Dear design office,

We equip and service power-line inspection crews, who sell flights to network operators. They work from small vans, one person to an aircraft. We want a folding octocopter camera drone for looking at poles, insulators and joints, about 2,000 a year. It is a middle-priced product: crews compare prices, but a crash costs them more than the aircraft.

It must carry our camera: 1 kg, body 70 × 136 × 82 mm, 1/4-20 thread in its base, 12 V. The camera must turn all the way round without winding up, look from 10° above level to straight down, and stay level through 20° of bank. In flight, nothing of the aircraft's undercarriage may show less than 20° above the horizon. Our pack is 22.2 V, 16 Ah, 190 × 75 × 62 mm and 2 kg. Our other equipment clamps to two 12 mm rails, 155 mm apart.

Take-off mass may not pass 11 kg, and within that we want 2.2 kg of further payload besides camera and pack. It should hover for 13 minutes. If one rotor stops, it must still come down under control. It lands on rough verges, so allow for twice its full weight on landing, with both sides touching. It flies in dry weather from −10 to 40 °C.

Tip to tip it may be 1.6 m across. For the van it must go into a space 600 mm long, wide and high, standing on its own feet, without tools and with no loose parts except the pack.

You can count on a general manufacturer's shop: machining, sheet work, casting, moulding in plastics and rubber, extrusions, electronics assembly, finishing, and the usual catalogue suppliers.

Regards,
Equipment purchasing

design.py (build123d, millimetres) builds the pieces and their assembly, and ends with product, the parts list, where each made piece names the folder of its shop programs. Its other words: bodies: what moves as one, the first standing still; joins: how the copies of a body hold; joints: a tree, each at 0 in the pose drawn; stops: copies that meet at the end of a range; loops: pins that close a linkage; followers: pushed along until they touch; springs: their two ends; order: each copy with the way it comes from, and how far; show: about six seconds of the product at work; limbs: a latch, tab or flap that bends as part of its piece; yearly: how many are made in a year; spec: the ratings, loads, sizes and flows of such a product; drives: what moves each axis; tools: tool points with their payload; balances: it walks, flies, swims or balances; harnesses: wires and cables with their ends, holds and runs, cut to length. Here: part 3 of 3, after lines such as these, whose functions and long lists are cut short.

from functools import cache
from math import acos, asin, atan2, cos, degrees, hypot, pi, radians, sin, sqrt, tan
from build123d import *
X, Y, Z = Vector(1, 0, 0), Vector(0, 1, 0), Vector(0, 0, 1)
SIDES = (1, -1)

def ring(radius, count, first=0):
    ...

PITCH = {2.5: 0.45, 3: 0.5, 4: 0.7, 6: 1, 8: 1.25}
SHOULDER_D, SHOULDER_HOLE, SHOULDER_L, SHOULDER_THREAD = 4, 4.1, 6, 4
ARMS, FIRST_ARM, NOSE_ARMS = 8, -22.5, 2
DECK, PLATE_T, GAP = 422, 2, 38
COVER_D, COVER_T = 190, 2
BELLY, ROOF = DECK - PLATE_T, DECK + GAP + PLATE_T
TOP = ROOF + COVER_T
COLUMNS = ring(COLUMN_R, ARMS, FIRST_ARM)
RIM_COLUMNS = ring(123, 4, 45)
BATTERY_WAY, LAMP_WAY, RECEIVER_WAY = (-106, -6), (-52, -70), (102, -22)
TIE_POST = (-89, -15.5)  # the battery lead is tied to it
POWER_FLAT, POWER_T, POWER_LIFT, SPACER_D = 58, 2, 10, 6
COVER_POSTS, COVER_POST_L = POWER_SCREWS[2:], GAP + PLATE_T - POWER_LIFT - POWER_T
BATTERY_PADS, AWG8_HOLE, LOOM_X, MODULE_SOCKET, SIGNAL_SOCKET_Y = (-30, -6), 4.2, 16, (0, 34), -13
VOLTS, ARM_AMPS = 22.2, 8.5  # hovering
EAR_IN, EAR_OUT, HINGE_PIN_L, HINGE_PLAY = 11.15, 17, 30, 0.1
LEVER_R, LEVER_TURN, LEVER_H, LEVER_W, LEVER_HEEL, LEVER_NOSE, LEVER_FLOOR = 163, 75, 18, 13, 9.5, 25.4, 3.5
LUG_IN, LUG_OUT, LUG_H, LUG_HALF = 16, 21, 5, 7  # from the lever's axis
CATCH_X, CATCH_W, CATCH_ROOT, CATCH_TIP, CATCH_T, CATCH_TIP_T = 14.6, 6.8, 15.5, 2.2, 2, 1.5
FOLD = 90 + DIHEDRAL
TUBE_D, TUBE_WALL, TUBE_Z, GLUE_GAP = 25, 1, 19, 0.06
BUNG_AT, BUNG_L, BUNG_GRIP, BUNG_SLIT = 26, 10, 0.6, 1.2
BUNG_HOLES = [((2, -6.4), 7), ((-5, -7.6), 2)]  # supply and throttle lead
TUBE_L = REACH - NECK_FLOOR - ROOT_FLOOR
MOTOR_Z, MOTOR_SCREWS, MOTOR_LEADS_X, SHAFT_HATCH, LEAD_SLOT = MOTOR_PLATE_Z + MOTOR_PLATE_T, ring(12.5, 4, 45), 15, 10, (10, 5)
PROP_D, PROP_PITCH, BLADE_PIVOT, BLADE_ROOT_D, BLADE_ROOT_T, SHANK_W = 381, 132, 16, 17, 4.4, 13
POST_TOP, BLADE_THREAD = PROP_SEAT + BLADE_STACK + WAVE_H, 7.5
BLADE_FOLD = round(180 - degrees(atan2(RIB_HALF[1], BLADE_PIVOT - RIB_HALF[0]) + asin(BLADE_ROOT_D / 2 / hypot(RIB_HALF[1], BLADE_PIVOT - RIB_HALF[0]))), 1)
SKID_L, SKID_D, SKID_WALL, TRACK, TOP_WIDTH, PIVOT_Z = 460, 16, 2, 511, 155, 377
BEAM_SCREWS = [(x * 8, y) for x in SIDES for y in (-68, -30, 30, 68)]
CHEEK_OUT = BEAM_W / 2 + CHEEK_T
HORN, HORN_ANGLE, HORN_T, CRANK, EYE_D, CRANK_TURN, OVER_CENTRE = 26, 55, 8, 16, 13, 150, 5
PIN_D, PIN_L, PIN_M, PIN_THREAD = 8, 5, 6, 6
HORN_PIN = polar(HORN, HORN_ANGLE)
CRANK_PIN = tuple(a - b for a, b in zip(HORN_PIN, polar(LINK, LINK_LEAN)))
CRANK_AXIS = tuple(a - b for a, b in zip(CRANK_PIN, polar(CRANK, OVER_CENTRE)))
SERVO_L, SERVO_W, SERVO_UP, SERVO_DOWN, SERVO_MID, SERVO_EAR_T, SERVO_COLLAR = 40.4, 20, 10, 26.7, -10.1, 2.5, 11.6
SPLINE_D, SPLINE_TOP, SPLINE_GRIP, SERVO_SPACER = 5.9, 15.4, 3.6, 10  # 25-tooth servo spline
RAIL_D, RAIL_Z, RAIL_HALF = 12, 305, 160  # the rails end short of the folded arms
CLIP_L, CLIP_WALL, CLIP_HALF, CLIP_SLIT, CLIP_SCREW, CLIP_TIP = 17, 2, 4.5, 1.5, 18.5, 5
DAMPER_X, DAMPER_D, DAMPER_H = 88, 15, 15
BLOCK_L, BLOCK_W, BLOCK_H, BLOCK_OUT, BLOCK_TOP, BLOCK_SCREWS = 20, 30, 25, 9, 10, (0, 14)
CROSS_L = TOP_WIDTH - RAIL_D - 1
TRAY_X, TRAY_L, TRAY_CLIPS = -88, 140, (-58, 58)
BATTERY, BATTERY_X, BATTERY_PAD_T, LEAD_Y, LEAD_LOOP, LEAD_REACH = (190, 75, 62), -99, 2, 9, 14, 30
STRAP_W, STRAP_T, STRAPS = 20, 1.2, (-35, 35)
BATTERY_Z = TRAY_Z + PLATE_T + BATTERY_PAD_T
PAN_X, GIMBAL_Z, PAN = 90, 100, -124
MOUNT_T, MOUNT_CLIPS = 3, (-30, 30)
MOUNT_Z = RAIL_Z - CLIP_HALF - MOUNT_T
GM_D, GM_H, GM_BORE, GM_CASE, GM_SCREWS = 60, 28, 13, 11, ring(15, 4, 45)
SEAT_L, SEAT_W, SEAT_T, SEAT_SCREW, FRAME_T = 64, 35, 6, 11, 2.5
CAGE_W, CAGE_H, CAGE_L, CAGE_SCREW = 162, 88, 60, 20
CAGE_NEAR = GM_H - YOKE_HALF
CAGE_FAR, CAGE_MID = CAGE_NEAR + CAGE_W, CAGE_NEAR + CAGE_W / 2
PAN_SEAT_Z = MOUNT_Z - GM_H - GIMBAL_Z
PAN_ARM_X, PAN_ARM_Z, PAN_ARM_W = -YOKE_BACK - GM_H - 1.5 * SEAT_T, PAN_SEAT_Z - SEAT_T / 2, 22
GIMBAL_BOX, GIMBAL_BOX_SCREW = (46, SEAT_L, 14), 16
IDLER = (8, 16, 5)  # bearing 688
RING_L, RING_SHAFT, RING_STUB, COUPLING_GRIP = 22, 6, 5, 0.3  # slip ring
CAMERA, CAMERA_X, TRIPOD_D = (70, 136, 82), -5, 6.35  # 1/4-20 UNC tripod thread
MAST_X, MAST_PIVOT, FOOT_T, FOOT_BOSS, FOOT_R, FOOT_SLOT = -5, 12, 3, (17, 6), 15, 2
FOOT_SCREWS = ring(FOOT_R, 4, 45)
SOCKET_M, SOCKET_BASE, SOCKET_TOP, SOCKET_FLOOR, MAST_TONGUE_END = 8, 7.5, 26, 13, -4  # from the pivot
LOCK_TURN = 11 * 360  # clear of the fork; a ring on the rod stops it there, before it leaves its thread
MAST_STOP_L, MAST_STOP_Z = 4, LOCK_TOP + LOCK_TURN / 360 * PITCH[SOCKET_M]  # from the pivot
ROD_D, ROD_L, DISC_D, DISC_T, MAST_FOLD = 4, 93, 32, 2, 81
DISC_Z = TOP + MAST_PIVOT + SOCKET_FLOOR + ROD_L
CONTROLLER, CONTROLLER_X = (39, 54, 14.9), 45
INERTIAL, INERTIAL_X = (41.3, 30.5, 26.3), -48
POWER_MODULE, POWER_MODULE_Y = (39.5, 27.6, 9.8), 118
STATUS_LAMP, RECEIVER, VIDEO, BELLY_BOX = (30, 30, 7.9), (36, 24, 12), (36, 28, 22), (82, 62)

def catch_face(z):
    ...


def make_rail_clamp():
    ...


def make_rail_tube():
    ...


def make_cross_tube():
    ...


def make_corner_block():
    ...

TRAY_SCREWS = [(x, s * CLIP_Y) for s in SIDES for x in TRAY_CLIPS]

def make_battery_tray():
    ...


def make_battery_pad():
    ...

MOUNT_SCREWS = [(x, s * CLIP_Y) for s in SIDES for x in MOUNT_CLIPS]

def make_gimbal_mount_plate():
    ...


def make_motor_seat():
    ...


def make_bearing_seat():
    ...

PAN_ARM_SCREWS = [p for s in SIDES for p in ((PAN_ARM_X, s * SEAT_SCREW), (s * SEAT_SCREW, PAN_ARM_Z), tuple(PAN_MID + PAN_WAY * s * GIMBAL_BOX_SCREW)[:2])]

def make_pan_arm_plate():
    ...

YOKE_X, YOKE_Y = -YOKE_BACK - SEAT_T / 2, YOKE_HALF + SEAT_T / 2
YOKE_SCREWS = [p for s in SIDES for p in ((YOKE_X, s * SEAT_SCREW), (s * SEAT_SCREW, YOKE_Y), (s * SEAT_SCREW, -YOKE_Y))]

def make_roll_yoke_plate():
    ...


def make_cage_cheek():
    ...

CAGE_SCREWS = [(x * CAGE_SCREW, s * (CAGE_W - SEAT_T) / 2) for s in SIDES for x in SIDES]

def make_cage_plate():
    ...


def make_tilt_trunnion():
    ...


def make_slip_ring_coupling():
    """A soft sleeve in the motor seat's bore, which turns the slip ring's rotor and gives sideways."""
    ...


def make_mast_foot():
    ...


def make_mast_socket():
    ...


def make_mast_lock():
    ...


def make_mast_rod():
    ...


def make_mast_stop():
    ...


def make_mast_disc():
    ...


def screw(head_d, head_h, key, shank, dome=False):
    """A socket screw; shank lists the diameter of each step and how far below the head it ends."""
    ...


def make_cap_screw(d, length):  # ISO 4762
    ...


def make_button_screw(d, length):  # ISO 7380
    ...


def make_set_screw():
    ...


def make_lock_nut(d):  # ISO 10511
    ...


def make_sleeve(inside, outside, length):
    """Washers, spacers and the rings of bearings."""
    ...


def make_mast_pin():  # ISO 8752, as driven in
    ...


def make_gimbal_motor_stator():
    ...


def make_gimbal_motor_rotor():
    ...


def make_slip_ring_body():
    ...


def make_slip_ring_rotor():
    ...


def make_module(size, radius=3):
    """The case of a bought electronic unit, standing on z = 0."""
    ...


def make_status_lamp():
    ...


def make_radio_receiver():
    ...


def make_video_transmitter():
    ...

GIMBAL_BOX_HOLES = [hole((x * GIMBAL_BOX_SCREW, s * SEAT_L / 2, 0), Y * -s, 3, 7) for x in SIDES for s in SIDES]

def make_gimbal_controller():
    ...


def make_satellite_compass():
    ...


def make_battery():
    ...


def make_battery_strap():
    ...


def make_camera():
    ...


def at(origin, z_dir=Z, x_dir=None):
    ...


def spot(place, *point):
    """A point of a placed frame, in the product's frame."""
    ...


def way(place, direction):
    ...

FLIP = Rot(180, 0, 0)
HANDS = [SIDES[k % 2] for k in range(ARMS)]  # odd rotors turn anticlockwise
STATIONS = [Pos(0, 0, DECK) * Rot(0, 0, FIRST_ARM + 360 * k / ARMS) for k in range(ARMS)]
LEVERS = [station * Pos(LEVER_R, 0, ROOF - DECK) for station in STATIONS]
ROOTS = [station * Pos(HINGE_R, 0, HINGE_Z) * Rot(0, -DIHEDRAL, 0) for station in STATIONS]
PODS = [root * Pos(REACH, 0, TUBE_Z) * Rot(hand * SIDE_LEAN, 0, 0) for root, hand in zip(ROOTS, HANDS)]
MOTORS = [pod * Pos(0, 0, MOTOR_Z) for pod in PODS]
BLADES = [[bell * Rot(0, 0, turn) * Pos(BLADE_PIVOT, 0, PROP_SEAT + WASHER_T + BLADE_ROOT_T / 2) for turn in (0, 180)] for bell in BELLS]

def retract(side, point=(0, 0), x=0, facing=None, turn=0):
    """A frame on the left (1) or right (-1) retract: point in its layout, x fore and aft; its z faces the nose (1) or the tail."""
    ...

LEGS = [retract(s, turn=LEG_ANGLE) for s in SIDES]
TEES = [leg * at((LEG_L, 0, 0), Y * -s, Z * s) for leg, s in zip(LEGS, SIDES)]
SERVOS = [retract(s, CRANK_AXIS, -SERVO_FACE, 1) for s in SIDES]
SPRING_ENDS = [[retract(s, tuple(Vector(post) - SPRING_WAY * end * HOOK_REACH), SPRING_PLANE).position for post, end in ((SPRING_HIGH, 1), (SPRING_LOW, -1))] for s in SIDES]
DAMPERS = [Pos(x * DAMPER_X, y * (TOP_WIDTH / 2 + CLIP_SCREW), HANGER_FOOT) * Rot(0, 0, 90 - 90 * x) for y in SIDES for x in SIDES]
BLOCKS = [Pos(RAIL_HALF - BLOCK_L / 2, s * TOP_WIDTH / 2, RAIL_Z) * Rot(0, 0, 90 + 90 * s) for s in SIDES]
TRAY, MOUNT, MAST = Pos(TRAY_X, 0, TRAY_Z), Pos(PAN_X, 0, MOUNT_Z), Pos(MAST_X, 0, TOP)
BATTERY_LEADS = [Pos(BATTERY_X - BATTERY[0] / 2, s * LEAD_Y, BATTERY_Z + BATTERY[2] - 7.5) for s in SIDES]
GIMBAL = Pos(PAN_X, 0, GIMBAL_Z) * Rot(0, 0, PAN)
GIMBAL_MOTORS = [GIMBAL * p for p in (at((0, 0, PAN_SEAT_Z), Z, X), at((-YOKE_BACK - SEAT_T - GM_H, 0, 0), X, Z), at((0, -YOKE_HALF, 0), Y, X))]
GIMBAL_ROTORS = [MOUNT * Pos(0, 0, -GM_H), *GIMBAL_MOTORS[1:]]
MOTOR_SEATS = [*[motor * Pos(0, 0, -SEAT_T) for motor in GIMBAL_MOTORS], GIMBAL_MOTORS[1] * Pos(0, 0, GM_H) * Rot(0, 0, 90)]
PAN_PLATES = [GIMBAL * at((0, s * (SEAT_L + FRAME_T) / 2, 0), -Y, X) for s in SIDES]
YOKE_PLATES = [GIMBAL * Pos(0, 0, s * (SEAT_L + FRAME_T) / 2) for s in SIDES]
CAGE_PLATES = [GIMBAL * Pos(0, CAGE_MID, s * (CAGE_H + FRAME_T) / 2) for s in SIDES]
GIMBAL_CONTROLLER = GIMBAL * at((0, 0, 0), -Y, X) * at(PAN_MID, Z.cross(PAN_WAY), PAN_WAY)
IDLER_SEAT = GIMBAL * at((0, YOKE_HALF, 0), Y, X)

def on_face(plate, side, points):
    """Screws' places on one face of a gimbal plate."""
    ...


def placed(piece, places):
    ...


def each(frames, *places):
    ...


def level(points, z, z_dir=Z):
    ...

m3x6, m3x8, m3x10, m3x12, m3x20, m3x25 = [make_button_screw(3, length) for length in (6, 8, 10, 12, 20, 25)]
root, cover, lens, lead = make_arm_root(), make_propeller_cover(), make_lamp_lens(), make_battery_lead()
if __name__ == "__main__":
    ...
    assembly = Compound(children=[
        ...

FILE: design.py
        *placed(make_button_screw(4, 12), each(DAMPERS, Pos(0, 0, DAMPER_H + 2 * CLIP_HALF))),  # Damper clamp screw
        *placed(make_rail_tube(), [at((-RAIL_HALF, s * TOP_WIDTH / 2, RAIL_Z), X) for s in SIDES]),  # Rail tube
        *placed(make_rail_clamp(), [at((mid + x, s * TOP_WIDTH / 2, RAIL_Z), X * s, Y * -s) for mid, clips in ((TRAY_X, TRAY_CLIPS), (PAN_X, MOUNT_CLIPS)) for s in SIDES for x in clips]),  # Rail clamp
        *placed(m3x12, each([TRAY], *level(TRAY_SCREWS, 0, -Z)) + each([MOUNT], *level(MOUNT_SCREWS, 0, -Z))),  # Rail clamp screw
        *placed(make_corner_block(), BLOCKS),  # Corner block
        *placed(make_set_screw(), each(BLOCKS, *[Pos(0, y, BLOCK_TOP) for y in BLOCK_SCREWS])),  # Block set screw
        at((RAIL_HALF - BLOCK_L / 2, -CROSS_L / 2, RAIL_Z), Y) * make_cross_tube(),  # Cross tube-1
        TRAY * make_battery_tray(),  # Battery tray-1
        TRAY * Pos(0, 0, PLATE_T) * make_battery_pad(),  # Battery pad-1
        Pos(BATTERY_X, 0, BATTERY_Z) * make_battery(),  # Battery-1
        BATTERY_LEADS[0] * lead,  # Battery minus lead-1
        BATTERY_LEADS[1] * lead,  # Battery plus lead-1
        *placed(make_battery_strap(), [TRAY * Pos(x, 0, 0) for x in STRAPS]),  # Battery strap

        MOUNT * make_gimbal_mount_plate(),  # Gimbal mount plate-1
        MOUNT * Pos(0, 0, MOUNT_T) * make_slip_ring_body(),  # Slip ring body-1
        MOUNT * Pos(0, 0, MOUNT_T) * make_slip_ring_rotor(),  # Slip ring rotor-1
        MOTOR_SEATS[0] * make_slip_ring_coupling(),  # Slip ring coupling-1
        *placed(make_gimbal_motor_stator(), GIMBAL_MOTORS),  # Gimbal motor stator
        *placed(make_gimbal_motor_rotor(), GIMBAL_ROTORS),  # Gimbal motor rotor
        *placed(make_motor_seat(), MOTOR_SEATS),  # Motor seat
        *placed(m3x10, each(GIMBAL_MOTORS, *level(GM_SCREWS, -SEAT_T, -Z)) + each(GIMBAL_MOTORS[1:], *level(GM_SCREWS, GM_H + SEAT_T))),  # Gimbal motor screw
        *placed(m3x6, each([MOUNT], *level(GM_SCREWS, MOUNT_T))),  # Pan motor screw
        *placed(make_pan_arm_plate(), PAN_PLATES),  # Pan arm plate
        *placed(m3x8, [p for plate, s in zip(PAN_PLATES, SIDES) for p in on_face(plate, -s, PAN_ARM_SCREWS)]),  # Pan arm screw
        GIMBAL_CONTROLLER * make_gimbal_controller(),  # Gimbal controller-1
        *placed(make_roll_yoke_plate(), YOKE_PLATES),  # Roll yoke plate
        *placed(m3x8, [p for plate, s in zip(YOKE_PLATES, SIDES) for p in on_face(plate, s, YOKE_SCREWS)]),  # Yoke screw
        IDLER_SEAT * make_bearing_seat(),  # Bearing seat-1
        IDLER_SEAT * make_sleeve(10.7, *IDLER[1:]),  # Tilt bearing outer ring-1
        IDLER_SEAT * make_sleeve(IDLER[0], 10.6, IDLER[2]),  # Tilt bearing inner ring-1
        GIMBAL * at((0, CAGE_FAR, 0), Y) * make_tilt_trunnion(),  # Tilt trunnion-1
        *placed(make_cage_cheek(), [GIMBAL * at((0, y, 0), Y, X) for y in (CAGE_NEAR, CAGE_FAR - SEAT_T)]),  # Cage cheek
        *placed(make_cage_plate(), CAGE_PLATES),  # Cage plate
        *placed(m3x8, [p for plate, s in zip(CAGE_PLATES, SIDES) for p in on_face(plate, s, CAGE_SCREWS)]),  # Cage screw
        GIMBAL * Pos(0, CAGE_MID, -CAGE_H / 2) * make_camera(),  # Camera-1
        on_face(CAGE_PLATES[1], -1, [(0, 0)])[0] * screw(11, 3.3, 4, [(TRIPOD_D, 8)], dome=True),  # Camera screw-1

        MAST * make_mast_foot(),  # Mast foot-1
        *placed(make_cap_screw(2.5, 10), each([MAST], *level(FOOT_SCREWS, FOOT_T))),  # Mast foot screw
        *placed(make_lock_nut(2.5), each([MAST], *level(FOOT_SCREWS, -COVER_T, -Z))),  # Mast foot nut
        MAST * Pos(0, 0, MAST_PIVOT) * make_mast_socket(),  # Mast socket-1
        MAST * at((0, 0, MAST_PIVOT), X, Y) * make_mast_pin(),  # Mast pin-1
        MAST * Pos(0, 0, MAST_PIVOT) * make_mast_lock(),  # Mast lock-1
        MAST * Pos(0, 0, MAST_PIVOT + SOCKET_FLOOR) * make_mast_rod(),  # Mast rod-1
        MAST * Pos(0, 0, MAST_PIVOT + MAST_STOP_Z) * make_mast_stop(),  # Mast stop-1
        Pos(MAST_X, 0, DISC_Z) * make_mast_disc(),  # Mast disc-1
        Pos(MAST_X, 0, DISC_Z + DISC_T) * make_satellite_compass(),  # Satellite compass-1
        Pos(CONTROLLER_X, 0, TOP) * make_module(CONTROLLER),  # Flight controller-1
        Pos(INERTIAL_X, 0, TOP) * make_module(INERTIAL, 4),  # Inertial unit-1
        Pos(0, POWER_MODULE_Y, DECK) * make_module(POWER_MODULE),  # Power module-1
        Pos(-BELLY_BOX[0], -BELLY_BOX[1], BELLY) * FLIP * make_status_lamp(),  # Status lamp-1
        Pos(BELLY_BOX[0], -BELLY_BOX[1], BELLY) * FLIP * make_radio_receiver(),  # Radio receiver-1
        Pos(*BELLY_BOX, BELLY) * FLIP * make_video_transmitter(),  # Video transmitter-1
    ])


# ---------------------------------------------------------------- pieces and what they are made of

LAMINATE = "phenolic laminate"
NYLON, ALUMINIUM, DIE_CAST, SHEET, PROFILE = "PA6-GF30", "aluminium 6061-T6", "aluminium A380", "aluminium 5052-H32", "aluminium 6063-T6"
HARD_ALUMINIUM = "aluminium 7075-T6"
CARBON, BLACK, RED, DARK_RED = "#202124 plastic", "black plastic", "#e01b22 plastic", "#9c2027 plastic"
ANODISED, RED_ANODISED, PAINTED = "black anodised", "red anodised", "black paint"


def made(material, finish, *names, folder=None):
    return {name: {"folder": folder or name.lower().replace(" ", "_"), "material": material, "finish": finish} for name in names}


def standard(bought, *names, finish="blackened steel"):
    return {name: {"bought": bought, "finish": finish} for name in names}


def coated(bought, *names, **finish):
    """Screws that go into tapped metal come with thread lock on them."""
    return standard(f"{bought} thread lock", *names, **finish)


def unit(bought, material, finish, grams, threads=(), **more):
    return {"bought": bought, "material": material, "finish": finish, "grams": grams, **({"threads": list(threads)} if threads else {}), **more}


def thread(d, start, end, male=False, pitch=None):
    return {"male": male, "d": d, "pitch": pitch or PITCH[d], "from": list(start), "to": list(end)}


def tapped(d, points, z0, z1):
    return [thread(d, (x, y, z0), (x, y, z1)) for x, y in points]


def shoulder_screw(length, grams):
    return unit(f"low-head shoulder screw 4 x {length}, M3 x {SHOULDER_THREAD}, 12.9, thread lock", "alloy steel 12.9", "blackened steel", grams, [thread(3, (0, 0, -length), (0, 0, -length - SHOULDER_THREAD), True)])


MOTOR = "brushless outrunner motor 4114, 400 KV, 22.2 V, 500 W, sensorless, with fan and propeller mount"
SERVO = "hobby servo standard 65 g, digital, 270 deg, 3.2 N m, with potentiometer"
GIMBAL_MOTOR = "hollow-shaft brushless gimbal motor 5410 with magnetic encoder and two bearings, 24 V, 0.4 N m"
SLIP_RING = "capsule slip ring 12.8 mm, 6 ways, 2 A"
PACK = "lithium polymer battery pack 6S 22.2 V 16 Ah 15C with AS150 anti-spark leads"

pieces = {
    **made(LAMINATE, CARBON, "Lower plate", "Upper plate", "Hub cover", "Servo cheek", "Front cheek", "Battery tray", "Gimbal mount plate", "Pan arm plate", "Roll yoke plate", "Cage plate",
           "Leg tube", "Skid tube", "Rail tube", "Cross tube", "Mast rod"),
    **made(NYLON, BLACK, "Arm root", "Motor pod", "Propeller blade CCW", "Propeller blade CW", "Skid tee", "Rail hanger", "Mast disc", "Gear board case"),
    **made(NYLON, DARK_RED, "Red arm root", folder="arm_root"),
    **made(NYLON, RED, "Lock lever"),
    **made("PC", "#25c85a plastic", "Lamp lens"),
    **made("PC", RED, "Red lamp lens", folder="lamp_lens"),
    **made(DIE_CAST, PAINTED, "Hinge bracket", "Heat sink", "Leg clamp"),
    **made(ALUMINIUM, ANODISED, "Hub column", "Cover post", "Corner block", "Motor seat", "Bearing seat", "Cage cheek", "Leg spring post", "Cheek spring post"),
    **made(ALUMINIUM, ANODISED, "Tie post", folder="cover_post"),
    **made(HARD_ALUMINIUM, ANODISED, "Servo crank", "Retract link"),
    **made(ALUMINIUM, "aluminium", "Tilt trunnion"),
    **made(ALUMINIUM, RED_ANODISED, "Mast foot", "Mast socket", "Mast lock", "Mast stop"),
    **made(PROFILE, ANODISED, "Gear beam", "Rail clamp", "Damper clamp", "Spring collar"),
    **made(SHEET, ANODISED, "Motor plate", "Propeller cover"),
    **made(SHEET, RED_ANODISED, "Red propeller cover", folder="propeller_cover"),
    **made("stainless steel 303", "stainless steel", "Pivot sleeve"),
    **made("stainless steel 304", "stainless steel", "Leg spring"),
    **made("silicone", "black rubber", "Motor grommet", "Cable bung", "Skid cushion", "Slip ring coupling"),
    **made("silicone", "grey rubber", "Thermal pad"),
    **made("foam", "black rubber", "Battery pad"),
    **made("FR4", "green", "Power board", "Speed controller", "Gear board"),
    **coated("ISO7380 M3x6", "Board screw", "Beam screw", "Leg key screw", "Pan motor screw"),
    **coated("ISO7380 M3x8", "Bracket screw", "Cheek screw", "Post screw", "Pan arm screw", "Yoke screw", "Cage screw"),
    **coated("ISO7380 M3x10", "Column screw", "Tie post screw", "Crank screw", "Gimbal motor screw"),
    **coated("ISO7380 M3x12", "Leg clamp screw", "Rail clamp screw"),
    **coated("ISO7380 M3x16", "Collar screw"),
    **coated("ISO7380 M3x20", "Cover post screw"),
    **coated("ISO7380 M4x8", "Damper screw"),
    **coated("ISO7380 M4x10", "Sleeve screw"),
    **coated("ISO7380 M4x12", "Damper clamp screw", finish="stainless steel"),
    **coated("ISO4762 M3x8", "Blade screw"),
    **coated("ISO10642 M3x6", "Motor screw"),
    **coated("ISO4026 M3x4", "Block set screw"),
    **standard("ISO7380 M3x12", "Hanger screw"),
    **standard("ISO7380 M3x20", "Servo screw"),
    **standard("ISO7380 M3x25", "Case screw"),
    **standard("ISO7380 M4x40", "Tee bolt"),
    **standard("ISO4762 M2.5x16", "Tee screw"),
    **standard("ISO4762 M2.5x10", "Mast foot screw"),
    **standard("TAPPING 2.9x13", "Sink screw"),
    **standard("ISO10511 M3", "Servo nut", "Case nut", "Hanger nut", finish="zinc steel"),
    **standard("ISO10511 M4", "Tee bolt nut", finish="zinc steel"),
    **standard("ISO10511 M2.5", "Tee nut", "Mast foot nut", finish="zinc steel"),
    **standard("ISO7089 M4", "Grommet washer", finish="stainless steel"),
    **standard("ISO7089 M2.5", "Tee washer"),
    **standard("BEARING 688", "Tilt bearing outer ring", "Tilt bearing inner ring", finish="steel"),
    **dict.fromkeys(["Lever screw", "Grommet screw"], shoulder_screw(SHOULDER_L, 1.5)),
    "Hinge screw": {**shoulder_screw(HINGE_PIN_L, 3.9), "finish": "zinc flake steel"},  # ISO 10683
    "Link screw": unit(f"low-head shoulder screw {PIN_D} x {PIN_L}, M{PIN_M} x {PIN_THREAD}, 12.9, thread lock", "alloy steel 12.9", "blackened steel", 5.5, [thread(PIN_M, (0, 0, -PIN_L), (0, 0, -PIN_L - PIN_THREAD), True)]),
    **dict.fromkeys(["Blade washer", "Link washer"], unit("ptfe washer M8, 8.4 x 14 x 0.8", "ptfe", "white plastic", 0.17)),
    "Blade wave washer": unit("wave spring washer 8 x 14 x 0.15, for 8 mm shaft, 25 N", "spring steel", "bright steel", 0.119, flexible=True),
    "Mast pin": unit("slotted spring pin ISO 8752 3 x 10, heavy duty, 6.32 kN", "spring steel", "oiled spring steel", 0.326, flexible=True),
    **{f"Arm tube {hand}": unit(f"carbon-fibre tube {TUBE_D} x {TUBE_D - 2 * TUBE_WALL} x {TUBE_L}, 70 GPa lengthwise, drilled for {hand} arms", "carbon fibre", CARBON, 38) for hand in ("CCW", "CW")},
    "Battery grommet": unit("rubber grommet for a 25 mm hole, 25 x 19, 2 mm panel", "rubber", "black rubber", 2.99, flexible=True),
    "Lead grommet": unit("rubber grommet for a 12 mm hole, 12 x 8, 2 mm panel", "rubber", "black rubber", 0.95, flexible=True),
    **dict.fromkeys(["Root rivet", "Pod rivet"], unit("closed-end blind rivet 3 mm, aluminium", "aluminium AlMg3.5", "aluminium", 0.35, set=True)),
    "Lever wave washer": unit("wave spring washer 4.3 x 9, free height 1.1, 18 N at 0.5", "stainless spring steel", "stainless steel", 0.06),
    "Board spacer": unit("aluminium round spacer M3 x 10, threaded, outside 6", "aluminium", "plain aluminium", 0.61, tapped(3, [(0, 0)], 0, POWER_LIFT)),
    "Servo spacer": unit("aluminium round spacer M3 x 10, plain, outside 6", "aluminium", ANODISED, 0.55),
    "Case spacer": unit("aluminium round spacer M3 x 3, plain, outside 6", "aluminium", "plain aluminium", 0.16),
    "Crank bush": unit("flanged polymer plain bush 10 x 12 x 4", "pom", "grey plastic", 0.3),
    "Rail damper": unit("rubber buffer mount 15 x 15 M4, two tapped holes", "rubber between steel plates", "black rubber", 7, tapped(4, [(0, 0)], 0, 4) + tapped(4, [(0, 0)], DAMPER_H, DAMPER_H - 4)),
    "Motor base": unit(MOTOR, "aluminium 7075", ANODISED, 13, tapped(3, MOTOR_SCREWS, 0, 4)),
    "Motor stator": unit(MOTOR, "copper on silicon steel", "copper", 91),
    "Motor bearing": unit(MOTOR, "bearing steel", "steel", 1),
    "Motor bell": unit(MOTOR, "aluminium and steel", ANODISED, 52, tapped(3, ring(BLADE_PIVOT, 2), POST_TOP, POST_TOP - BLADE_THREAD)),
    "Servo case": unit(SERVO, "pa6, glass-filled", BLACK, 63.8),
    "Servo output": unit(SERVO, "brass", "brass", 1.2, tapped(3, [(0, 0)], SPLINE_TOP, SPLINE_TOP - 6)),
    "Gimbal motor stator": unit(GIMBAL_MOTOR, "aluminium and steel", ANODISED, 110, tapped(3, GM_SCREWS, 0, 5)),
    "Gimbal motor rotor": unit(GIMBAL_MOTOR, "aluminium and steel", ANODISED, 70, tapped(3, GM_SCREWS, GM_H, GM_H - 5)),
    "Slip ring body": unit(SLIP_RING, "ABS", BLACK, 8),
    "Slip ring rotor": unit(SLIP_RING, "ABS", BLACK, 3),
    "Gimbal controller": unit("cased three-axis gimbal controller with motor drivers and camera supply, 24 V", "aluminium", ANODISED, 60, [thread(3, h["at"], h["at"] + h["along"] * h["depth"]) for h in GIMBAL_BOX_HOLES]),
    "Camera": unit("inspection camera, daylight and thermal, with attitude sensor, 12 V 10 W", "aluminium", "#4a4f57 paint", 1000, [thread(TRIPOD_D, (0, 0, 0), (0, 0, 7), pitch=1.27)]),
    "Camera screw": unit("camera screw 1/4-20 UNC x 8", "stainless steel", "stainless steel", 4, [thread(TRIPOD_D, (0, 0, 0), (0, 0, -8), True, 1.27)]),
    "Battery": unit(PACK, "pouch cells in shrink sleeve", "#b4b9bc plastic", 1950),
    "Battery plus lead": unit(PACK, "copper in silicone", RED, 20),
    "Battery minus lead": unit(PACK, "copper in silicone", BLACK, 20),
    "Battery strap": unit("hook-and-loop strap 20 x 350", "fabric", "black fabric", 6),
    "Flight controller": unit("multirotor flight controller, cased, 5 V 3 W", "aluminium", ANODISED, 56),
    "Inertial unit": unit("inertial measurement unit with barometer, CAN, 5 V", "aluminium", ANODISED, 78),
    "Satellite compass": unit("GPS receiver and compass, CAN, 5 V", "ABS", "#55595c plastic", 44),
    "Power module": unit("power management unit, 6S to 5 V 3 A, with fuse and low-voltage protection", "aluminium", ANODISED, 30),
    "Status lamp": unit("LED status lamp, CAN, 5 V 1 W", "PC", "white plastic", 16),
    "Radio receiver": unit("2.4 GHz radio receiver, S.BUS, 5 V, with two aerials", "ABS", BLACK, 14),
    "Video transmitter": unit("5.8 GHz video transmitter, 7 to 26 V 3 W, with aerial", "aluminium", "light grey paint", 45),
}


# ---------------------------------------------------------------- bodies, joints and the order of assembly

def copies(name, count, set_number=0):
    """The names of one set of copies: those of one arm, leg or plate."""
    return [f"{name}-{set_number * count + n + 1}" for n in range(count)]

def put(names, direction=Z, place=Location(), travel=30):
    return {"put": [names] if isinstance(names, str) else names, "from": way(place, direction), "travel": travel}


def group(name, *steps):
    return {"group": name, "steps": list(steps)}


def hinge(name, on, moves, place, axis, **more):
    return {"name": name, "type": "hinge", "on": on, "moves": moves, "at": spot(place), "axis": way(place, axis), **more}


def tube_of(k):
    return f"Arm tube {'CCW' if HANDS[k] > 0 else 'CW'}-{k // 2 + 1}"


def root_of(k):
    return f"Red arm root-{k + 1}" if k < NOSE_ARMS else f"Arm root-{k + 1 - NOSE_ARMS}"


bodies, joins, joints, stops, loops, springs, drives, limbs, followers = {"frame": []}, [], [], [], [], [], [], [], []
arm_steps, retract_steps, leg_steps, rail_steps = [], [], [], []

for k, (station, arm, pod) in enumerate(zip(STATIONS, ROOTS, PODS)):
    n, hand = k + 1, "CCW" if HANDS[k] > 0 else "CW"
    own = lambda name, count=1: copies(name, count, k)
    coloured = lambda name: f"Red {name.lower()}-{n}" if k < NOSE_ARMS else f"{name}-{n - NOSE_ARMS}"
    arm_root, arm_tube, housing, sink, bell = root_of(k), tube_of(k), f"Motor pod-{n}", f"Heat sink-{n}", f"Motor bell-{n}"
    blades, washers, fixed = copies(f"Propeller blade {hand}", 2, k // 2), own("Blade washer", 4), own("Motor base") + own("Motor stator") + own("Motor bearing", 2)
    bodies[f"lever {n}"] = own("Lock lever")
    bodies[f"arm {n}"] = [arm_root, arm_tube, housing, sink, coloured("Lamp lens"), *fixed, *own("Root rivet", 2), *own("Pod rivet", 2), *own("Motor grommet", 4), *own("Motor plate"), *own("Grommet screw", 4),
                          *own("Grommet washer", 4), *own("Motor screw", 4), *own("Speed controller"), *own("Thermal pad"), *own("Sink screw", 2), *own("Cable bung")]
    bodies[f"rotor {n}"] = [bell, coloured("Propeller cover"), *washers, *own("Blade wave washer", 2), *own("Blade screw", 2)]
    joins += [[arm_tube, arm_root, "glue"], [arm_tube, housing, "glue"], [coloured("Lamp lens"), sink, "glue"], [f"Cable bung-{n}", arm_tube, "press"]]
    joins.append([f"Thermal pad-{n}", sink, "glue"])  # its own tacky face
    joints += [hinge(f"lock {n}", "frame", f"lever {n}", LEVERS[k], Z, range=[0, LEVER_TURN], holds_by=[f"Lock lever-{n}", arm_root]),
               hinge(f"fold {n}", "frame", f"arm {n}", arm, Y, range=[0, FOLD], holds_by=[f"Lock lever-{n}", arm_root],
                     after={f"lock {n}": LEVER_TURN, f"blade {n}a": 90, f"blade {n}b": -90, "pan": -PAN}),
               hinge(f"rotor {n}", f"arm {n}", f"rotor {n}", MOTORS[k], Z)]
    limbs.append({"name": f"catch {n}", "of": f"Lock lever-{n}", "box": [[CATCH_X - 3, -CATCH_W / 2 - 0.5, 0], [LUG_IN, CATCH_W / 2 + 0.5, CATCH_ROOT - 0.5]],
                  "at": spot(LEVERS[k], catch_face(CATCH_ROOT) - CATCH_T / 2, 0, CATCH_ROOT), "axis": way(station, Y), "range": [0, 4]})
    followers.append({"joint": f"catch {n}", "between": [f"catch {n}", arm_root], "toward": -1})
    stops += [{"joint": f"lock {n}", "at": end, "between": [f"Lock lever-{n}", "Upper plate-1"]} for end in (0, LEVER_TURN)]
    stops += [{"joint": f"fold {n}", "at": end, "between": [arm_root, f"Hinge bracket-{n}"]} for end in (0, FOLD)]
    for letter, name, pivot, under in zip("ab", blades, BLADES[k], washers[::2]):
        bodies[f"blade {n}{letter}"] = [name]
        joints.append(hinge(f"blade {n}{letter}", f"rotor {n}", f"blade {n}{letter}", pivot, Z, range=[-BLADE_FOLD, BLADE_FOLD], holds_by=[under, name]))
        stops += [{"joint": f"blade {n}{letter}", "at": s * BLADE_FOLD, "between": [name, bell]} for s in SIDES]
    drives.append({"joint": f"rotor {n}", "by": [f"Motor stator-{n}", bell], "rated": 0.35, "peak": 0.54, "speed": 8880 * 6})
    mounts = [f"mount {n}{letter}" for letter in "abcd"]
    arm_steps += [
        *[group(name, {"put": [pin]}, put(washer, Z, pod)) for name, pin, washer in zip(mounts, own("Grommet screw", 4), own("Grommet washer", 4))],
        group(f"motor {n}", {"put": [*fixed, bell]}, put(own("Motor plate"), -Z, pod), put(own("Motor screw", 4), -Z, pod)),
        group(f"wired controller {n}", {"put": own("Speed controller")}),
        group(f"sink {n}", {"put": [sink]}, put([coloured("Lamp lens"), f"Thermal pad-{n}"], Z, pod)),
        group(f"arm {n}", {"put": [arm_tube]}, put(arm_root, -X, arm, 50), put(housing, X, arm, 50),
              *[put(rivet, Y * s, arm) for rivet, s in zip(own("Root rivet", 2), SIDES)], *[put(rivet, Z * s, pod) for rivet, s in zip(own("Pod rivet", 2), SIDES)],
              put(own("Motor grommet", 4), Z, pod), put(f"@motor {n}", Z, pod), *[put(f"@{name}", -Z, pod, 40) for name in mounts],
              put(f"@wired controller {n}", -Z, pod), put(f"@sink {n}", -Z, pod), put(own("Sink screw", 2), -Z, pod), put(own("Cable bung"), -X, arm, 50),
              put(washers[::2], Z, pod), put(blades, Z, pod), put(washers[1::2], Z, pod), put(own("Blade wave washer", 2), Z, pod),
              put(coloured("Propeller cover"), Z, pod), put(own("Blade screw", 2), Z, pod)),
        put(f"@arm {n}", X, station, 60), put(own("Hinge screw"), Y, station, 40)]

for k, (s, side, leg, tee) in enumerate(zip(SIDES, ("left", "right"), LEGS, TEES)):
    n = k + 1
    own = lambda name, count=1: copies(name, count, k)
    one = lambda name: f"{name}-{n}"
    pins, washers, bushes, cushions, pivot_screws = [own(name, 2) for name in ("Link screw", "Link washer", "Crank bush", "Skid cushion", "Sleeve screw")]
    cheek_screws = own("Cheek screw", 6)
    bodies[f"{side} crank"] = [one("Servo crank"), one("Servo output"), one("Crank screw"), pins[0], washers[0]]
    bodies[f"{side} link"] = own("Retract link")
    bodies[f"{side} leg"] = [*map(one, ("Leg clamp", "Leg clamp screw", "Leg key screw", "Leg tube", "Skid tee", "Tee screw", "Tee nut", "Tee bolt", "Tee bolt nut", "Skid tube", "Spring collar", "Collar screw", "Leg spring post")),
                             *own("Tee washer", 2), *cushions, pins[1], washers[1]]
    joins += [[one("Leg tube"), one(name), "clamp"] for name in ("Leg clamp", "Skid tee", "Spring collar")]
    joins += [[one("Skid tube"), one("Skid tee"), "glue"], [bushes[0], one("Front cheek"), "press"], [bushes[1], one("Servo cheek"), "press"], *[[c, one("Skid tube"), "press"] for c in cushions]]
    joints += [hinge(f"{side} retract", "frame", f"{side} crank", retract(s, CRANK_AXIS, -CHEEK_OUT), -Z, range=[0, CRANK_TURN]),
               hinge(f"{side} link", f"{side} crank", f"{side} link", retract(s, CRANK_PIN, -HORN_T), Z),
               hinge(f"{side} leg", "frame", f"{side} leg", leg, Z)]
    stops.append({"joint": f"{side} retract", "at": 0, "between": [one("Servo crank"), "Gear beam-1"]})
    loops.append({"between": [f"{side} link", f"{side} leg"], "at": spot(retract(s, HORN_PIN, -HORN_T)), "axis": [1, 0, 0]})
    springs.append({"copy": one("Leg spring"), "from": ["frame", list(SPRING_ENDS[k][0])], "to": [f"{side} leg", list(SPRING_ENDS[k][1])]})
    drives.append({"joint": f"{side} retract", "by": [one("Servo case"), one("Servo output")], "rated": 1, "peak": 2.6, "speed": 60})
    board = [put(copies("Case spacer", 2), X), put("Gear board-1", X), put("Gear board case-1", X), put(copies("Case screw", 2), X),
             {"put": copies("Case nut", 2), "path": [[-8, 0, 0], [0, 0, -50]]}] if s > 0 else []
    retract_steps += [
        group(f"{side} servo", {"put": own("Servo cheek")}, put(bushes[1], X), put(own("Servo screw", 4), X), put(own("Servo spacer", 4), -X), put([one("Servo case"), one("Servo output")], -X),
              put(own("Servo crank"), X), put(own("Crank screw"), X, travel=50), put(own("Servo nut", 4), -X),  # the crank centres the servo before its nuts are tightened
              put(own("Pivot sleeve"), X), put(pivot_screws[1], -X)),
        put(f"@{side} servo", -Z, travel=60), put(cheek_screws[3:], -X, travel=9),
        group(f"{side} knuckle", {"put": own("Retract link")}, put(pins[1], -X), put(washers[1], X), put(own("Leg clamp"), X), put(pins[0], X), put(washers[0], -X)),
        put(f"@{side} knuckle", X, travel=45),
        group(f"{side} cheek", {"put": own("Front cheek")}, put([bushes[0], one("Post screw")], -X), put(own("Cheek spring post"), X)),
        put(f"@{side} cheek", X, travel=10), put([*cheek_screws[:3], pivot_screws[0]], X), *board]
    leg_steps += [
        group(f"{side} leg", {"put": own("Skid tube")}, put(own("Skid tee"), X, travel=260), put(cushions[0], X, travel=40), put(cushions[1], -X, travel=40),
              put(own("Leg tube"), Y, tee, 40), put(own("Tee bolt"), Z, tee, 45), put(own("Tee bolt nut"), -Z, tee),
              put(own("Tee washer", 2)[0], Z, tee), put(own("Tee screw"), Z, tee), put(own("Tee washer", 2)[1], -Z, tee), put(own("Tee nut"), -Z, tee),
              put(own("Spring collar"), Y, tee, 90), put(own("Collar screw"), -X), put(own("Leg spring post"), X)),
        put(f"@{side} leg", X, leg, 40), put([one("Leg key screw"), one("Leg clamp screw")], Z, leg, 20), put(own("Leg spring"), X, travel=10)]
    tray_clamps, mount_clamps, damper_clamps = own("Rail clamp", 2), copies("Rail clamp", 2, k + 2), own("Damper clamp", 2)
    joins += [[clamp, one("Rail tube"), "clamp"] for clamp in tray_clamps + mount_clamps + damper_clamps]
    rail_steps.append(group(
        f"{side} rail", {"put": own("Rail tube")}, *[put(c, -X, travel=RAIL_HALF) for c in (tray_clamps[1], damper_clamps[1], tray_clamps[0])],
        *[put(c, X, travel=RAIL_HALF) for c in (mount_clamps[0], damper_clamps[0], mount_clamps[1], one("Corner block"))], put(own("Block set screw", 2)[0]),
        put(own("Rail damper", 2), -Z), put(own("Damper clamp screw", 2)), put(own("Rail hanger", 2), Y * s), put(own("Damper screw", 2), -Z)))

gimbal_motor = lambda n: [f"Gimbal motor stator-{n}", f"Gimbal motor rotor-{n}"]
motor_screws = lambda n: copies("Gimbal motor screw", 4, n - 1)
bodies["pan arm"] = ["Gimbal motor stator-1", "Gimbal motor stator-2", "Motor seat-1", "Motor seat-2", "Slip ring rotor-1", "Slip ring coupling-1", "Gimbal controller-1", *copies("Pan arm plate", 2), *copies("Pan arm screw", 12), *motor_screws(1), *motor_screws(2)]
bodies["roll yoke"] = ["Gimbal motor rotor-2", "Gimbal motor stator-3", "Motor seat-3", "Motor seat-4", "Bearing seat-1", "Tilt bearing outer ring-1", *copies("Roll yoke plate", 2), *copies("Yoke screw", 12), *motor_screws(3), *motor_screws(4)]
bodies["camera cage"] = ["Gimbal motor rotor-3", "Tilt trunnion-1", "Tilt bearing inner ring-1", "Camera-1", "Camera screw-1", *copies("Cage cheek", 2), *copies("Cage plate", 2), *copies("Cage screw", 8), *motor_screws(5)]
bodies["mast"] = ["Mast socket-1", "Mast rod-1", "Mast stop-1", "Mast disc-1", "Satellite compass-1"]
bodies["mast lock"] = ["Mast lock-1"]
joints += [hinge("pan", "frame", "pan arm", GIMBAL_MOTORS[0], Z),
           hinge("roll", "pan arm", "roll yoke", GIMBAL_MOTORS[1], Z, range=[-25, 25]),
           hinge("tilt", "roll yoke", "camera cage", GIMBAL_MOTORS[2], -Z, range=[-120, 35]),
           hinge("mast", "frame", "mast", MAST * Pos(0, 0, MAST_PIVOT), X, range=[-MAST_FOLD, MAST_FOLD], holds_by=["Mast lock-1", "Mast foot-1"], after={"mast lock": LOCK_TURN}),
           {**hinge("mast lock", "mast", "mast lock", MAST * Pos(0, 0, MAST_PIVOT), Z, range=[0, LOCK_TURN], pitch=PITCH[SOCKET_M]), "type": "screw"}]
stops += [{"joint": "mast lock", "at": end, "between": ["Mast lock-1", stop]} for end, stop in ((0, "Mast foot-1"), (LOCK_TURN, "Mast stop-1"))]
drives += [{"joint": name, "by": gimbal_motor(n)[::order], "rated": 0.4, "peak": 0.7, "speed": speed} for name, n, order, speed in (("pan", 1, -1, 90), ("roll", 2, 1, 30), ("tilt", 3, 1, 90))]
joins += [["Tilt bearing inner ring-1", "Tilt trunnion-1", "press"],  # k5, against the shoulder
          ["Tilt trunnion-1", "Cage cheek-2", "glue"], ["Tilt bearing outer ring-1", "Bearing seat-1", "glue"],  # retaining compound
          ["Slip ring body-1", "Gimbal mount plate-1", "glue"], ["Slip ring coupling-1", "Motor seat-1", "press"], ["Slip ring rotor-1", "Slip ring coupling-1", "press"],
          ["Mast pin-1", "Mast foot-1", "press"], ["Mast rod-1", "Mast socket-1", "glue"], ["Mast rod-1", "Mast disc-1", "glue"], ["Mast stop-1", "Mast rod-1", "glue"],
          *[[taped, base, "glue"] for taped, base in (  # double-sided tape
              ("Satellite compass-1", "Mast disc-1"), ("Flight controller-1", "Hub cover-1"), ("Inertial unit-1", "Hub cover-1"), ("Power module-1", "Lower plate-1"), ("Status lamp-1", "Lower plate-1"),
              ("Radio receiver-1", "Lower plate-1"), ("Video transmitter-1", "Lower plate-1"), ("Battery pad-1", "Battery tray-1"))],
          *[[strap, held, "tie"] for strap in copies("Battery strap", 2) for held in ("Battery-1", "Battery tray-1")]]  # hook-and-loop straps

pillars = len(COLUMNS + RIM_COLUMNS)
column_screws = copies("Column screw", 2 * pillars + len(COVER_POSTS))
rim_screws, cover_screws = column_screws[pillars:][:len(RIM_COLUMNS)], column_screws[pillars:][len(RIM_COLUMNS):]
on_deck = [*zip(copies("Hub column", pillars), column_screws), ("Tie post-1", "Tie post screw-1"), *zip(copies("Board spacer", 4), copies("Board screw", 2) + copies("Cover post screw", 2)),
           *[(f"Hinge bracket-{k + 1}", copies("Bracket screw", 3, k)) for k in range(ARMS)]]  # each is screwed down before it is let go
order = [
    {"put": ["Lower plate-1"]}, put(["Battery grommet-1", *copies("Lead grommet", 2)]), *[step for piece, screws in on_deck for step in (put(piece), put(screws, -Z))],
    put("Gear beam-1", -Z), put(copies("Beam screw", len(BEAM_SCREWS))), *retract_steps, put(["Status lamp-1", "Radio receiver-1", "Video transmitter-1"], -Z, travel=80),
    *rail_steps,
    group("rail frame", {"put": ["Cross tube-1"]}, put("@left rail", Y), put("@right rail", -Y), put(["Block set screw-2", "Block set screw-4"]), put("Battery tray-1", -Z), put(copies("Rail clamp screw", 4), -Z)),
    put("@rail frame", -Z, travel=120), put(copies("Hanger screw", 8)), *[{"put": copies("Hanger nut", 4, k), "path": [[0, 0, -8], [0, s * 80, 0]]} for k, s in enumerate(SIDES)],
    *leg_steps,
    put(["Power board-1", "Power module-1"], travel=50), put(copies("Board screw", 2, 1) + copies("Cover post", 2)), put("Upper plate-1"), put(copies("Bracket screw", 3 * ARMS, 1) + rim_screws),
    *arm_steps,
    put(copies("Lock lever", ARMS)), put(copies("Lever wave washer", ARMS)), put(copies("Lever screw", ARMS)),
    group("cover", {"put": ["Hub cover-1"]}, put("Mast foot-1"), put(copies("Mast foot screw", 4)), put(copies("Mast foot nut", 4), -Z), put("Mast socket-1"), put("Mast pin-1", X), put("Mast lock-1", travel=40),
          put(["Flight controller-1", "Inertial unit-1"]), put("Mast rod-1"), put("Mast stop-1", travel=70), put("Mast disc-1"), put("Satellite compass-1")),
    put("@cover"), put(cover_screws),
    group("pan drive", {"put": gimbal_motor(1)}, put("Motor seat-1", -Z), put(motor_screws(1), -Z), put("Gimbal mount plate-1"), put(copies("Pan motor screw", 4)), put(["Slip ring body-1", "Slip ring rotor-1"], travel=45),
          put("Slip ring coupling-1", -Z)),
    group("roll drive", {"put": gimbal_motor(2)}, put("Motor seat-2", -X, GIMBAL), put(motor_screws(2), -X, GIMBAL), put("Motor seat-4", X, GIMBAL), put(motor_screws(4), X, GIMBAL)),
    group("idler", {"put": ["Bearing seat-1"]}, put(["Tilt bearing outer ring-1", "Tilt bearing inner ring-1"], -Y, GIMBAL)),
    group("gimbal", {"put": gimbal_motor(3)}, put("Motor seat-3", -Y, GIMBAL), put(motor_screws(3), -Y, GIMBAL), put("Cage cheek-1", Y, GIMBAL), put(motor_screws(5), Y, GIMBAL),
          put("Cage plate-2", -Z), put("Cage cheek-2"), put(copies("Cage screw", 4, 1), -Z), put("Tilt trunnion-1", Y, GIMBAL),
          put("Cage plate-1"), put(copies("Cage screw", 4)), put("@idler", Y, GIMBAL),
          put("Roll yoke plate-2", -Z), put("@roll drive", -X, GIMBAL), put("Roll yoke plate-1"), put(copies("Yoke screw", 6)), put(copies("Yoke screw", 6, 1), -Z),
          put("Pan arm plate-1", Y, GIMBAL), put("@pan drive", -Y, GIMBAL, 80), put("Gimbal controller-1", -Y, GIMBAL), put(copies("Pan arm screw", 6), Y, GIMBAL),
          put("Pan arm plate-2", -Y, GIMBAL, 50), put(copies("Pan arm screw", 6, 1), -Y, GIMBAL)),
    put("@gimbal", -Z), put(copies("Rail clamp screw", 4, 1), -Z, travel=15), put("Camera-1", X, GIMBAL, 75), put("Camera screw-1", -Z),
    put("Battery pad-1"), put(["Battery-1", "Battery plus lead-1", "Battery minus lead-1"], -X, travel=200), {"put": copies("Battery strap", 2), "in_place": "tied"},
]


# ---------------------------------------------------------------- wiring
# Rails
#   VBAT 22.2 V from the battery, 68 A hovering and 180 A peak: battery lead, power board, an XT60 outlet to each arm (8.5 A, 23 A peak), each behind a 30 A fuse on the power board
#   V_GEAR, V_GIMBAL and V_MODULE: 22.2 V, each behind a 2 A fuse on the power board
#   +12V and +3V3 (0.1 A) on each speed controller; +6V (3 A) and +3V3 (0.1 A) on the gear board; +5V (3 A) from the power module; camera 12 V (1 A) from the gimbal controller
# Loads
#   rotor motors: the speed controller in the same pod, by the motor leads; its throttle comes from the flight controller by loom, power board and throttle lead
#   retract servos: gear board, by the servo leads; it reads each servo's current, keeps both live while the legs are up, and rests them on the down stops
#   gimbal motors and their encoders, camera and its attitude sensor: gimbal controller, which is fed through the slip ring
#   inertial unit, satellite compass, status lamp and power module: the flight controller's CAN bus; radio receiver: its S.BUS input
# There is no stop button: the radio disarms the motors, and the battery's plugs isolate the craft.
# The rotors' supply has no main fuse or cut-out, which would drop the craft; an arm's fuse stops one rotor only: the power module reports a low battery, and the flight controller lands.

def socket(board, reference, **more):
    return {"board": board, "ref": reference, **more}


def outlet(copy, by, place, point, out, row, **more):
    return {"on": copy, "by": by, "at": spot(place, *point), "out": way(place, out), "row": way(place, row), **more}


def tie(copy, place, point, along):
    return {"tie": copy, "at": spot(place, *point), "along": way(place, along)}


def led(place, *points):
    """Where the fitter leads a run."""
    return [spot(place, *p) for p in points]


def wires(size, cores, start="a", end="b", first=1, crossed=False):
    return [[net, f"{start}.{first + k}", f"{end}.{len(cores) - k if crossed else k + 1}", f"{size} {colour} silicone", amps] for k, (net, colour, amps) in enumerate(cores)]


def screened(kind, cores, start="a", end="b", first=1, at_end=1):
    """One jacketed cable; its screen is crimped in with its ground core."""
    name, d = kind
    return {"kind": name, "d": d, "from": start, "to": end, "cores": [[net, str(first + k), str(at_end + k), colour, amps] for k, (net, colour, amps) in enumerate(cores)]}


def cable(name, after, a, b, via, size=None, cores=(), cover=None, crossed=False, cables=(), **holds):
    """A harness of one run, pin to pin."""
    return {"name": name, "after": after, "ends": {"a": a, "b": b}, "holds": holds, "runs": [{"via": ["a", *via, "b"], **({"cover": cover} if cover else {})}],
            "wires": wires(size, cores, crossed=crossed), "cables": list(cables)}


def gimbal_phases(axis):
    return [(f"{axis}_{phase}", "black", 0.8) for phase in "UVW"]


def encoder(axis, *ends):
    return screened(FINE_SCREENED, [("ENCODER_5V", "red", 0.02), ("GND", "brown", 0.02), (f"{axis}_ANGLE", "white", 0.01)], *ends, first=4, at_end=4)


FINE_SCREENED, COAX = ("3x0.05 screened robot cable", 1.6), ("micro coax 75 ohm", 1)
PHASES = [("PHASE_A", "red", 12), ("PHASE_B", "black", 12), ("PHASE_C", "yellow", 12)]
CAN = [screened(("2x2x0.08 twisted-pair screened cable", 2.6), [("+5V", "red", 0.9), ("CAN_H", "white", 0.05), ("CAN_L", "blue", 0.05), ("GND", "black", 0.9)])]
THROUGH_PAN = [("V_GIMBAL", "red", 1), ("GND", "black", 1), ("GIMBAL", "white", 0.01)]
PICTURE = [("VIDEO", "white", 0.02), ("VIDEO_GND", "black", 0.02)]
CAMERA_SUPPLY = [("CAMERA_12V", "red", 0.9), ("GND", "black", 0.9)]
CAMERA_DATA = [("CAMERA_TX", "green", 0.01), ("CAMERA_RX", "blue", 0.01), ("GND", "brown", 0.01)]
HUB, LID, UNDER, POWER = Pos(0, 0, DECK), Pos(0, 0, TOP), Pos(0, 0, BELLY), "Power board-1"
harnesses = []

for k, (station, arm, pod) in enumerate(zip(STATIONS, ROOTS, PODS)):
    n, esc = k + 1, f"Speed controller-{k + 1}"
    grips = [{"by": f"Cable bung-{n}", "after": f"Cable bung-{n}", "at": spot(arm, BUNG_AT + BUNG_L / 2, y, TUBE_Z + z), "along": way(arm, -X)} for (y, z), _ in BUNG_HOLES]
    harnesses += [
        cable(f"Arm {n} supply", esc, socket(esc, "J1"), socket(POWER, f"J{n}", after=f"Hinge screw-{n}"),
              [320, *led(pod, (-24, 0, -4), (-60, 0, -4)), "root", 172, *led(station, (168, 2, 16), (148, 3, 17), (137, 18, 18), (120, 33, 19), (96, 43, 17))],
              "AWG14", [("VBAT", "red", ARM_AMPS), ("GND", "black", ARM_AMPS)], crossed=True, root=grips[0]),
        cable(f"Arm {n} throttle", esc, socket(esc, "J2"), socket(POWER, f"J{ARMS + n}", after=f"Hinge screw-{n}", keyed="by the arm's number on a label"),
              [315, *led(pod, (-26, -6, -6), (-60, -7, -4)), "root", 177, *led(station, (168, -5, 15), (146, -2, 11), (133, 12, 11), (112, 34, 8), (85, 16, 10))],
              "AWG26", [(f"PWM>M{n}", "orange", 0.01), ("GND", "brown", 0.01)], "twisted", root=grips[1]),
        cable(f"Motor {n} leads", f"@motor {n}", outlet(f"Motor base-{n}", "lead", MOTORS[k], (MOTOR_LEADS_X, 0, 0), -Z, Y, pitch=2.9), socket(esc, "J3"),
              [78, *led(pod, (8, 2, 1), (-2, 1, -1), (-2, -10, -3), (8, -14, -3), (17, -7, -1))],  # long enough to be soldered with the board outside the pod
              "AWG16", PHASES[::HANDS[k]], crossed=HANDS[k] < 0)]  # the leads' order sets the way it turns

FRONT, SIDE, PORT_Z = CONTROLLER_X + CONTROLLER[0] / 2, CONTROLLER[1] / 2, 7
port = lambda pins, x, y, out: outlet("Flight controller-1", f"JST GH {pins}", LID, (x, y, PORT_Z), out, Z.cross(out), keyed="by the sockets' labels; the four CAN sockets are alike")
harnesses += [
    cable("Signal loom", "Upper plate-1", socket(POWER, "J18"), {**port(11, FRONT, 4, X), "after": "@cover"}, [150, *led(HUB, (28, 0, 31), (90, 4, 32), (106, 4, 40), (92, 4, 49))], "AWG28",
          [*((f"M{k + 1}", "orange", 0.01) for k in range(ARMS)), ("GEAR", "white", 0.01), ("GIMBAL", "white", 0.01), ("GND", "brown", 0.1)], "braid"),
    cable("Module supply", "Power module-1", socket(POWER, "J19"), outlet("Power module-1", "lead", HUB, (-14, POWER_MODULE_Y - POWER_MODULE[1] / 2, 5), -Y, X),
          [90, *led(HUB, (-6, 44, 28), (-16, 70, 24), (-15, 90, 7))], "AWG24", [("V_MODULE", "red", 0.4), ("GND", "black", 0.4)], "twisted"),
    cable("Module bus", "Power module-1", outlet("Power module-1", "lead", HUB, (POWER_MODULE[0] / 2, POWER_MODULE_Y - 8, 5), X, Y), {**port(4, CONTROLLER_X, SIDE, Y), "after": "@cover"},
          [130, *led(HUB, (30, 104, 12), (22, 104, 34), (22, 92, 49), (42, 52, 48))], cables=CAN),
    cable("Inertial bus", "Inertial unit-1", outlet("Inertial unit-1", "lead", LID, (INERTIAL_X + 10, INERTIAL[1] / 2, PORT_Z), Y, X), port(4, FRONT - CONTROLLER[0], 20, -X),
          [75, *led(LID, (-26, 32, 5), (0, 24, 6))], cables=CAN),
    cable("Compass bus", "Satellite compass-1", outlet("Satellite compass-1", "lead", Pos(MAST_X, 0, DISC_Z), (20, 0, DISC_T), -Z, Y), port(4, FRONT - CONTROLLER[0], -8, -X),
          [55, "mast", 92, *led(MAST, (11, 0, 50), (12, -5, 22))], cables=CAN, mast=tie("Mast rod-1", MAST, (3.5, 0, 74), -Z)),
    cable("Lamp bus", "Upper plate-1", outlet("Status lamp-1", "lead", UNDER, (STATUS_LAMP[0] / 2 - BELLY_BOX[0], LAMP_WAY[1], -4), X, Y), {**port(4, CONTROLLER_X, -SIDE, -Y), "after": "@cover"},
          [190, *led(HUB, (*LAMP_WAY, -1), (-46, -66, 22), (-20, -74, 30), (2, -98, 39), (24, -86, 49), (42, -56, 48))], cables=CAN),
    cable("Receiver lead", "@cover", outlet("Radio receiver-1", "JST GH 3", UNDER, (BELLY_BOX[0] + 10, RECEIVER[1] / 2 - BELLY_BOX[1], -6), Y, X), port(3, FRONT, -18, X),
          [125, *led(HUB, (96, -32, -9), (*RECEIVER_WAY, -1), (104, -18, 38), (92, -18, 49))], "AWG28", [("SBUS", "orange", 0.01), ("+5V", "red", 0.1), ("GND", "brown", 0.1)], "twisted"),
    cable("Gear supply", "Power board-1", socket(POWER, "J20"), socket("Gear board-1", "J1"), [90, *led(UNDER, (36, 0, -8), (48, 24, -14), (50, 44, -24))], "AWG24",
          [("V_GEAR", "red", 1), ("GND", "black", 1), ("GEAR", "white", 0.01)], "twisted"),
    *[cable(f"{side.capitalize()} servo lead", "@right cheek", socket("Gear board-1", f"J{k + 2}", keyed="by L and R on labels"),
            outlet(f"Servo case-{k + 1}", "lead", SERVOS[k], (SERVO_MID - SERVO_L / 2, -5, 4 - SERVO_DOWN), -X, Z),
            [length, *led(UNDER, (58 - 6 * k, 16 - 5 * k, z), (36, 0, z), (-42, 0, z))], "AWG26", [(side.upper(), "orange", 0.01), ("+6V", "red", 1), (f"{side.upper()}_GND", "brown", 1)], "twisted")
      for k, (side, z, length) in enumerate((("left", -28, 155), ("right", -20, 145)))],
    {"name": "Battery lead", "after": "Power board-1",
     "ends": {"hub": socket(POWER, "J17"),
              **{pole: outlet(f"Battery {pole} lead-1", "bullet", place, (LEAD_REACH, 0, LEAD_LOOP), X, Y, amps=150, mm2=10, after="Battery-1") for pole, place in zip(("minus", "plus"), BATTERY_LEADS)}},
     "holds": {"post": tie("Tie post-1", HUB, (TIE_POST[0], BATTERY_WAY[1], 19), (-0.6, 0, -0.8)), "fork": {"at": spot(HUB, BATTERY_WAY[0] - 6, BATTERY_WAY[1], -14), "along": [-0.5, 0, -0.87]}},
     "runs": [["hub", 80, *led(HUB, (-46, BATTERY_PADS[1], 30), (-72, BATTERY_PADS[1], 30)), "post"], {"via": ["post", 42, *led(HUB, (*BATTERY_WAY, -1)), "fork"], "cover": "braid"},
              ["fork", 58, "plus"], ["fork", 62, "minus"]],
     "wires": [["VBAT", "hub.1", "plus.1", "AWG8 red silicone", ARMS * ARM_AMPS], ["GND", "hub.2", "minus.1", "AWG8 black silicone", ARMS * ARM_AMPS]]},
    {"name": "Gimbal supply", "after": "@gimbal",
     "ends": {"hub": socket(POWER, "J21"), "ring": outlet("Slip ring body-1", "lead", MOUNT, (0, 0, MOUNT_T + 2), Z, Y),
              "video": outlet("Video transmitter-1", "JST GH 4", UNDER, (BELLY_BOX[0], BELLY_BOX[1] - VIDEO[1] / 2, -14), -Y, X)},
     "holds": {"fork": {"at": spot(UNDER, 70, -8, -40), "along": [1, 0, 0]}},
     "runs": [{"via": via, "cover": "braid"} for via in (["hub", 65, "fork"], ["fork", 85, "ring"], ["fork", 65, "video"])],
     "wires": [*wires("AWG26", THROUGH_PAN, "hub", "ring"), *wires("AWG26", [("V_GIMBAL", "red", 0.2), ("GND", "black", 0.2)], "hub", "video", 4)],
     "cables": [screened(COAX, PICTURE, "ring", "video", 4, 3)]}]

driver = lambda pins, end, y, family="GH": outlet("Gimbal controller-1", f"JST {family} {pins}", GIMBAL_CONTROLLER, (end * GIMBAL_BOX[0] / 2, y, 0), X * end, Y)
winding = lambda n, out: outlet(f"Gimbal motor stator-{n}", "lead", GIMBAL_MOTORS[n - 1], (out * GM_D / 2, 0, GM_CASE / 2), X * out, Y)
harnesses += [
    cable("Slip ring leads", "Gimbal controller-1", outlet("Slip ring rotor-1", "lead", GIMBAL, (0, 0, PAN_SEAT_Z + GM_H + MOUNT_T - RING_L - RING_STUB), -Z, Y, pitch=0.9), driver(5, 1, 12, "PH"), [90],
          "AWG26", THROUGH_PAN, "sleeve", cables=[screened(COAX, PICTURE, first=4, at_end=4)]),
    cable("Pan motor leads", "Gimbal controller-1", winding(1, -1), driver(6, 1, -8), [55], "AWG28", gimbal_phases("PAN"), "sleeve", cables=[encoder("PAN")]),
    cable("Roll motor leads", "Gimbal controller-1", winding(2, 1), driver(6, -1, -8), [75], "AWG28", gimbal_phases("ROLL"), "sleeve", cables=[encoder("ROLL")]),
    {"name": "Tilt and camera loom", "after": "Gimbal controller-1",
     "ends": {"driver": {**driver(13, -1, 16), "fitted_in_place": True}, "tilt": winding(3, -1),
              "camera": outlet("Camera-1", "JST GH 7", GIMBAL, (CAMERA_X - CAMERA[0] / 2, -38, -14), -X, Z, after="Camera screw-1")},
     "holds": {"arm": tie("Pan arm plate-1", GIMBAL, (PAN_ARM_X - 7.5, SEAT_L / 2 - 2.2, 50), -Z), "yoke": tie("Roll yoke plate-1", GIMBAL, (YOKE_X + 6, -55, SEAT_L / 2 - 2.2), -Y),
               "cage": tie("Cage cheek-1", GIMBAL, (-22, CAGE_NEAR + SEAT_T + 2.6, -24), (-1, 0, -1))},
     "runs": [{"via": via, "cover": "braid"} for via in (
              ["driver", 60, "arm", 190, *led(GIMBAL, (-132, 10, 16), (-120, 0, 0), (-76, 0, 0), (-64, -14, 10)), "yoke"], ["yoke", 80, "tilt"],
              ["yoke", 205, *led(GIMBAL, (-50, -105, 18), (-14, -121, 2), (0, -106, 0), (1, -70, 1), (-4, -63, -8)), "cage", 60, *led(GIMBAL, (-44, -60, -28), (-57, -46, -18)), "camera"])],
     "wires": [*wires("AWG28", gimbal_phases("TILT"), "driver", "tilt"), *wires("AWG28", CAMERA_SUPPLY, "driver", "camera", 7)],
     "cables": [encoder("TILT", "driver", "tilt"), screened(COAX, PICTURE, "driver", "camera", 9, 3), screened(FINE_SCREENED, CAMERA_DATA, "driver", "camera", 11, 5)]}]


def flying(step, seconds, **moves):
    rotors = {f"rotor {k + 1}": hand * 1080 * step for k, hand in enumerate(HANDS)}
    return {"move": {**rotors, **{name.replace("_", " "): value for name, value in moves.items()}}, "seconds": seconds, "steady": True}


def all_arms(joint, value):
    return {joint.format(k + 1): value for k in range(ARMS)}


product = {
    "name": "Octocopter inspection drone",
    "yearly": 2000,
    "pieces": pieces, "bodies": bodies, "joins": joins, "joints": joints, "stops": stops, "loops": loops, "springs": springs, "drives": drives,
    "limbs": limbs, "followers": followers, "harnesses": harnesses, "order": order,
    "balances": True,
    "tools": [{"on": "Gimbal mount plate-1", "at": [PAN_X - 30, 0, MOUNT_Z], "payload_kg": 2.2}],
    "show": [{"light": True, "seconds": 0.5}, flying(1, 0.8),
             flying(2, 2.5, left_retract=CRANK_TURN, right_retract=CRANK_TURN, pan=-PAN),
             flying(3, 1.5, pan=250, tilt=-90, roll=20),
             flying(4, 1.5, pan=-PAN, tilt=10, roll=-20),
             flying(5, 2.5, left_retract=0, right_retract=0, tilt=0, roll=0),
             {"move": all_arms("lock {}", LEVER_TURN) | all_arms("blade {}a", 90) | all_arms("blade {}b", -90) | {"mast lock": LOCK_TURN}, "seconds": 0.7},
             {"move": all_arms("fold {}", FOLD) | {"mast": MAST_FOLD}, "seconds": 1.5}],
    "spec": {"grams": 9900, "volts": 22.2, "watts": 1500, "run_hours": 0.22, "celsius": [-10, 40], "rpm": 8880},
}
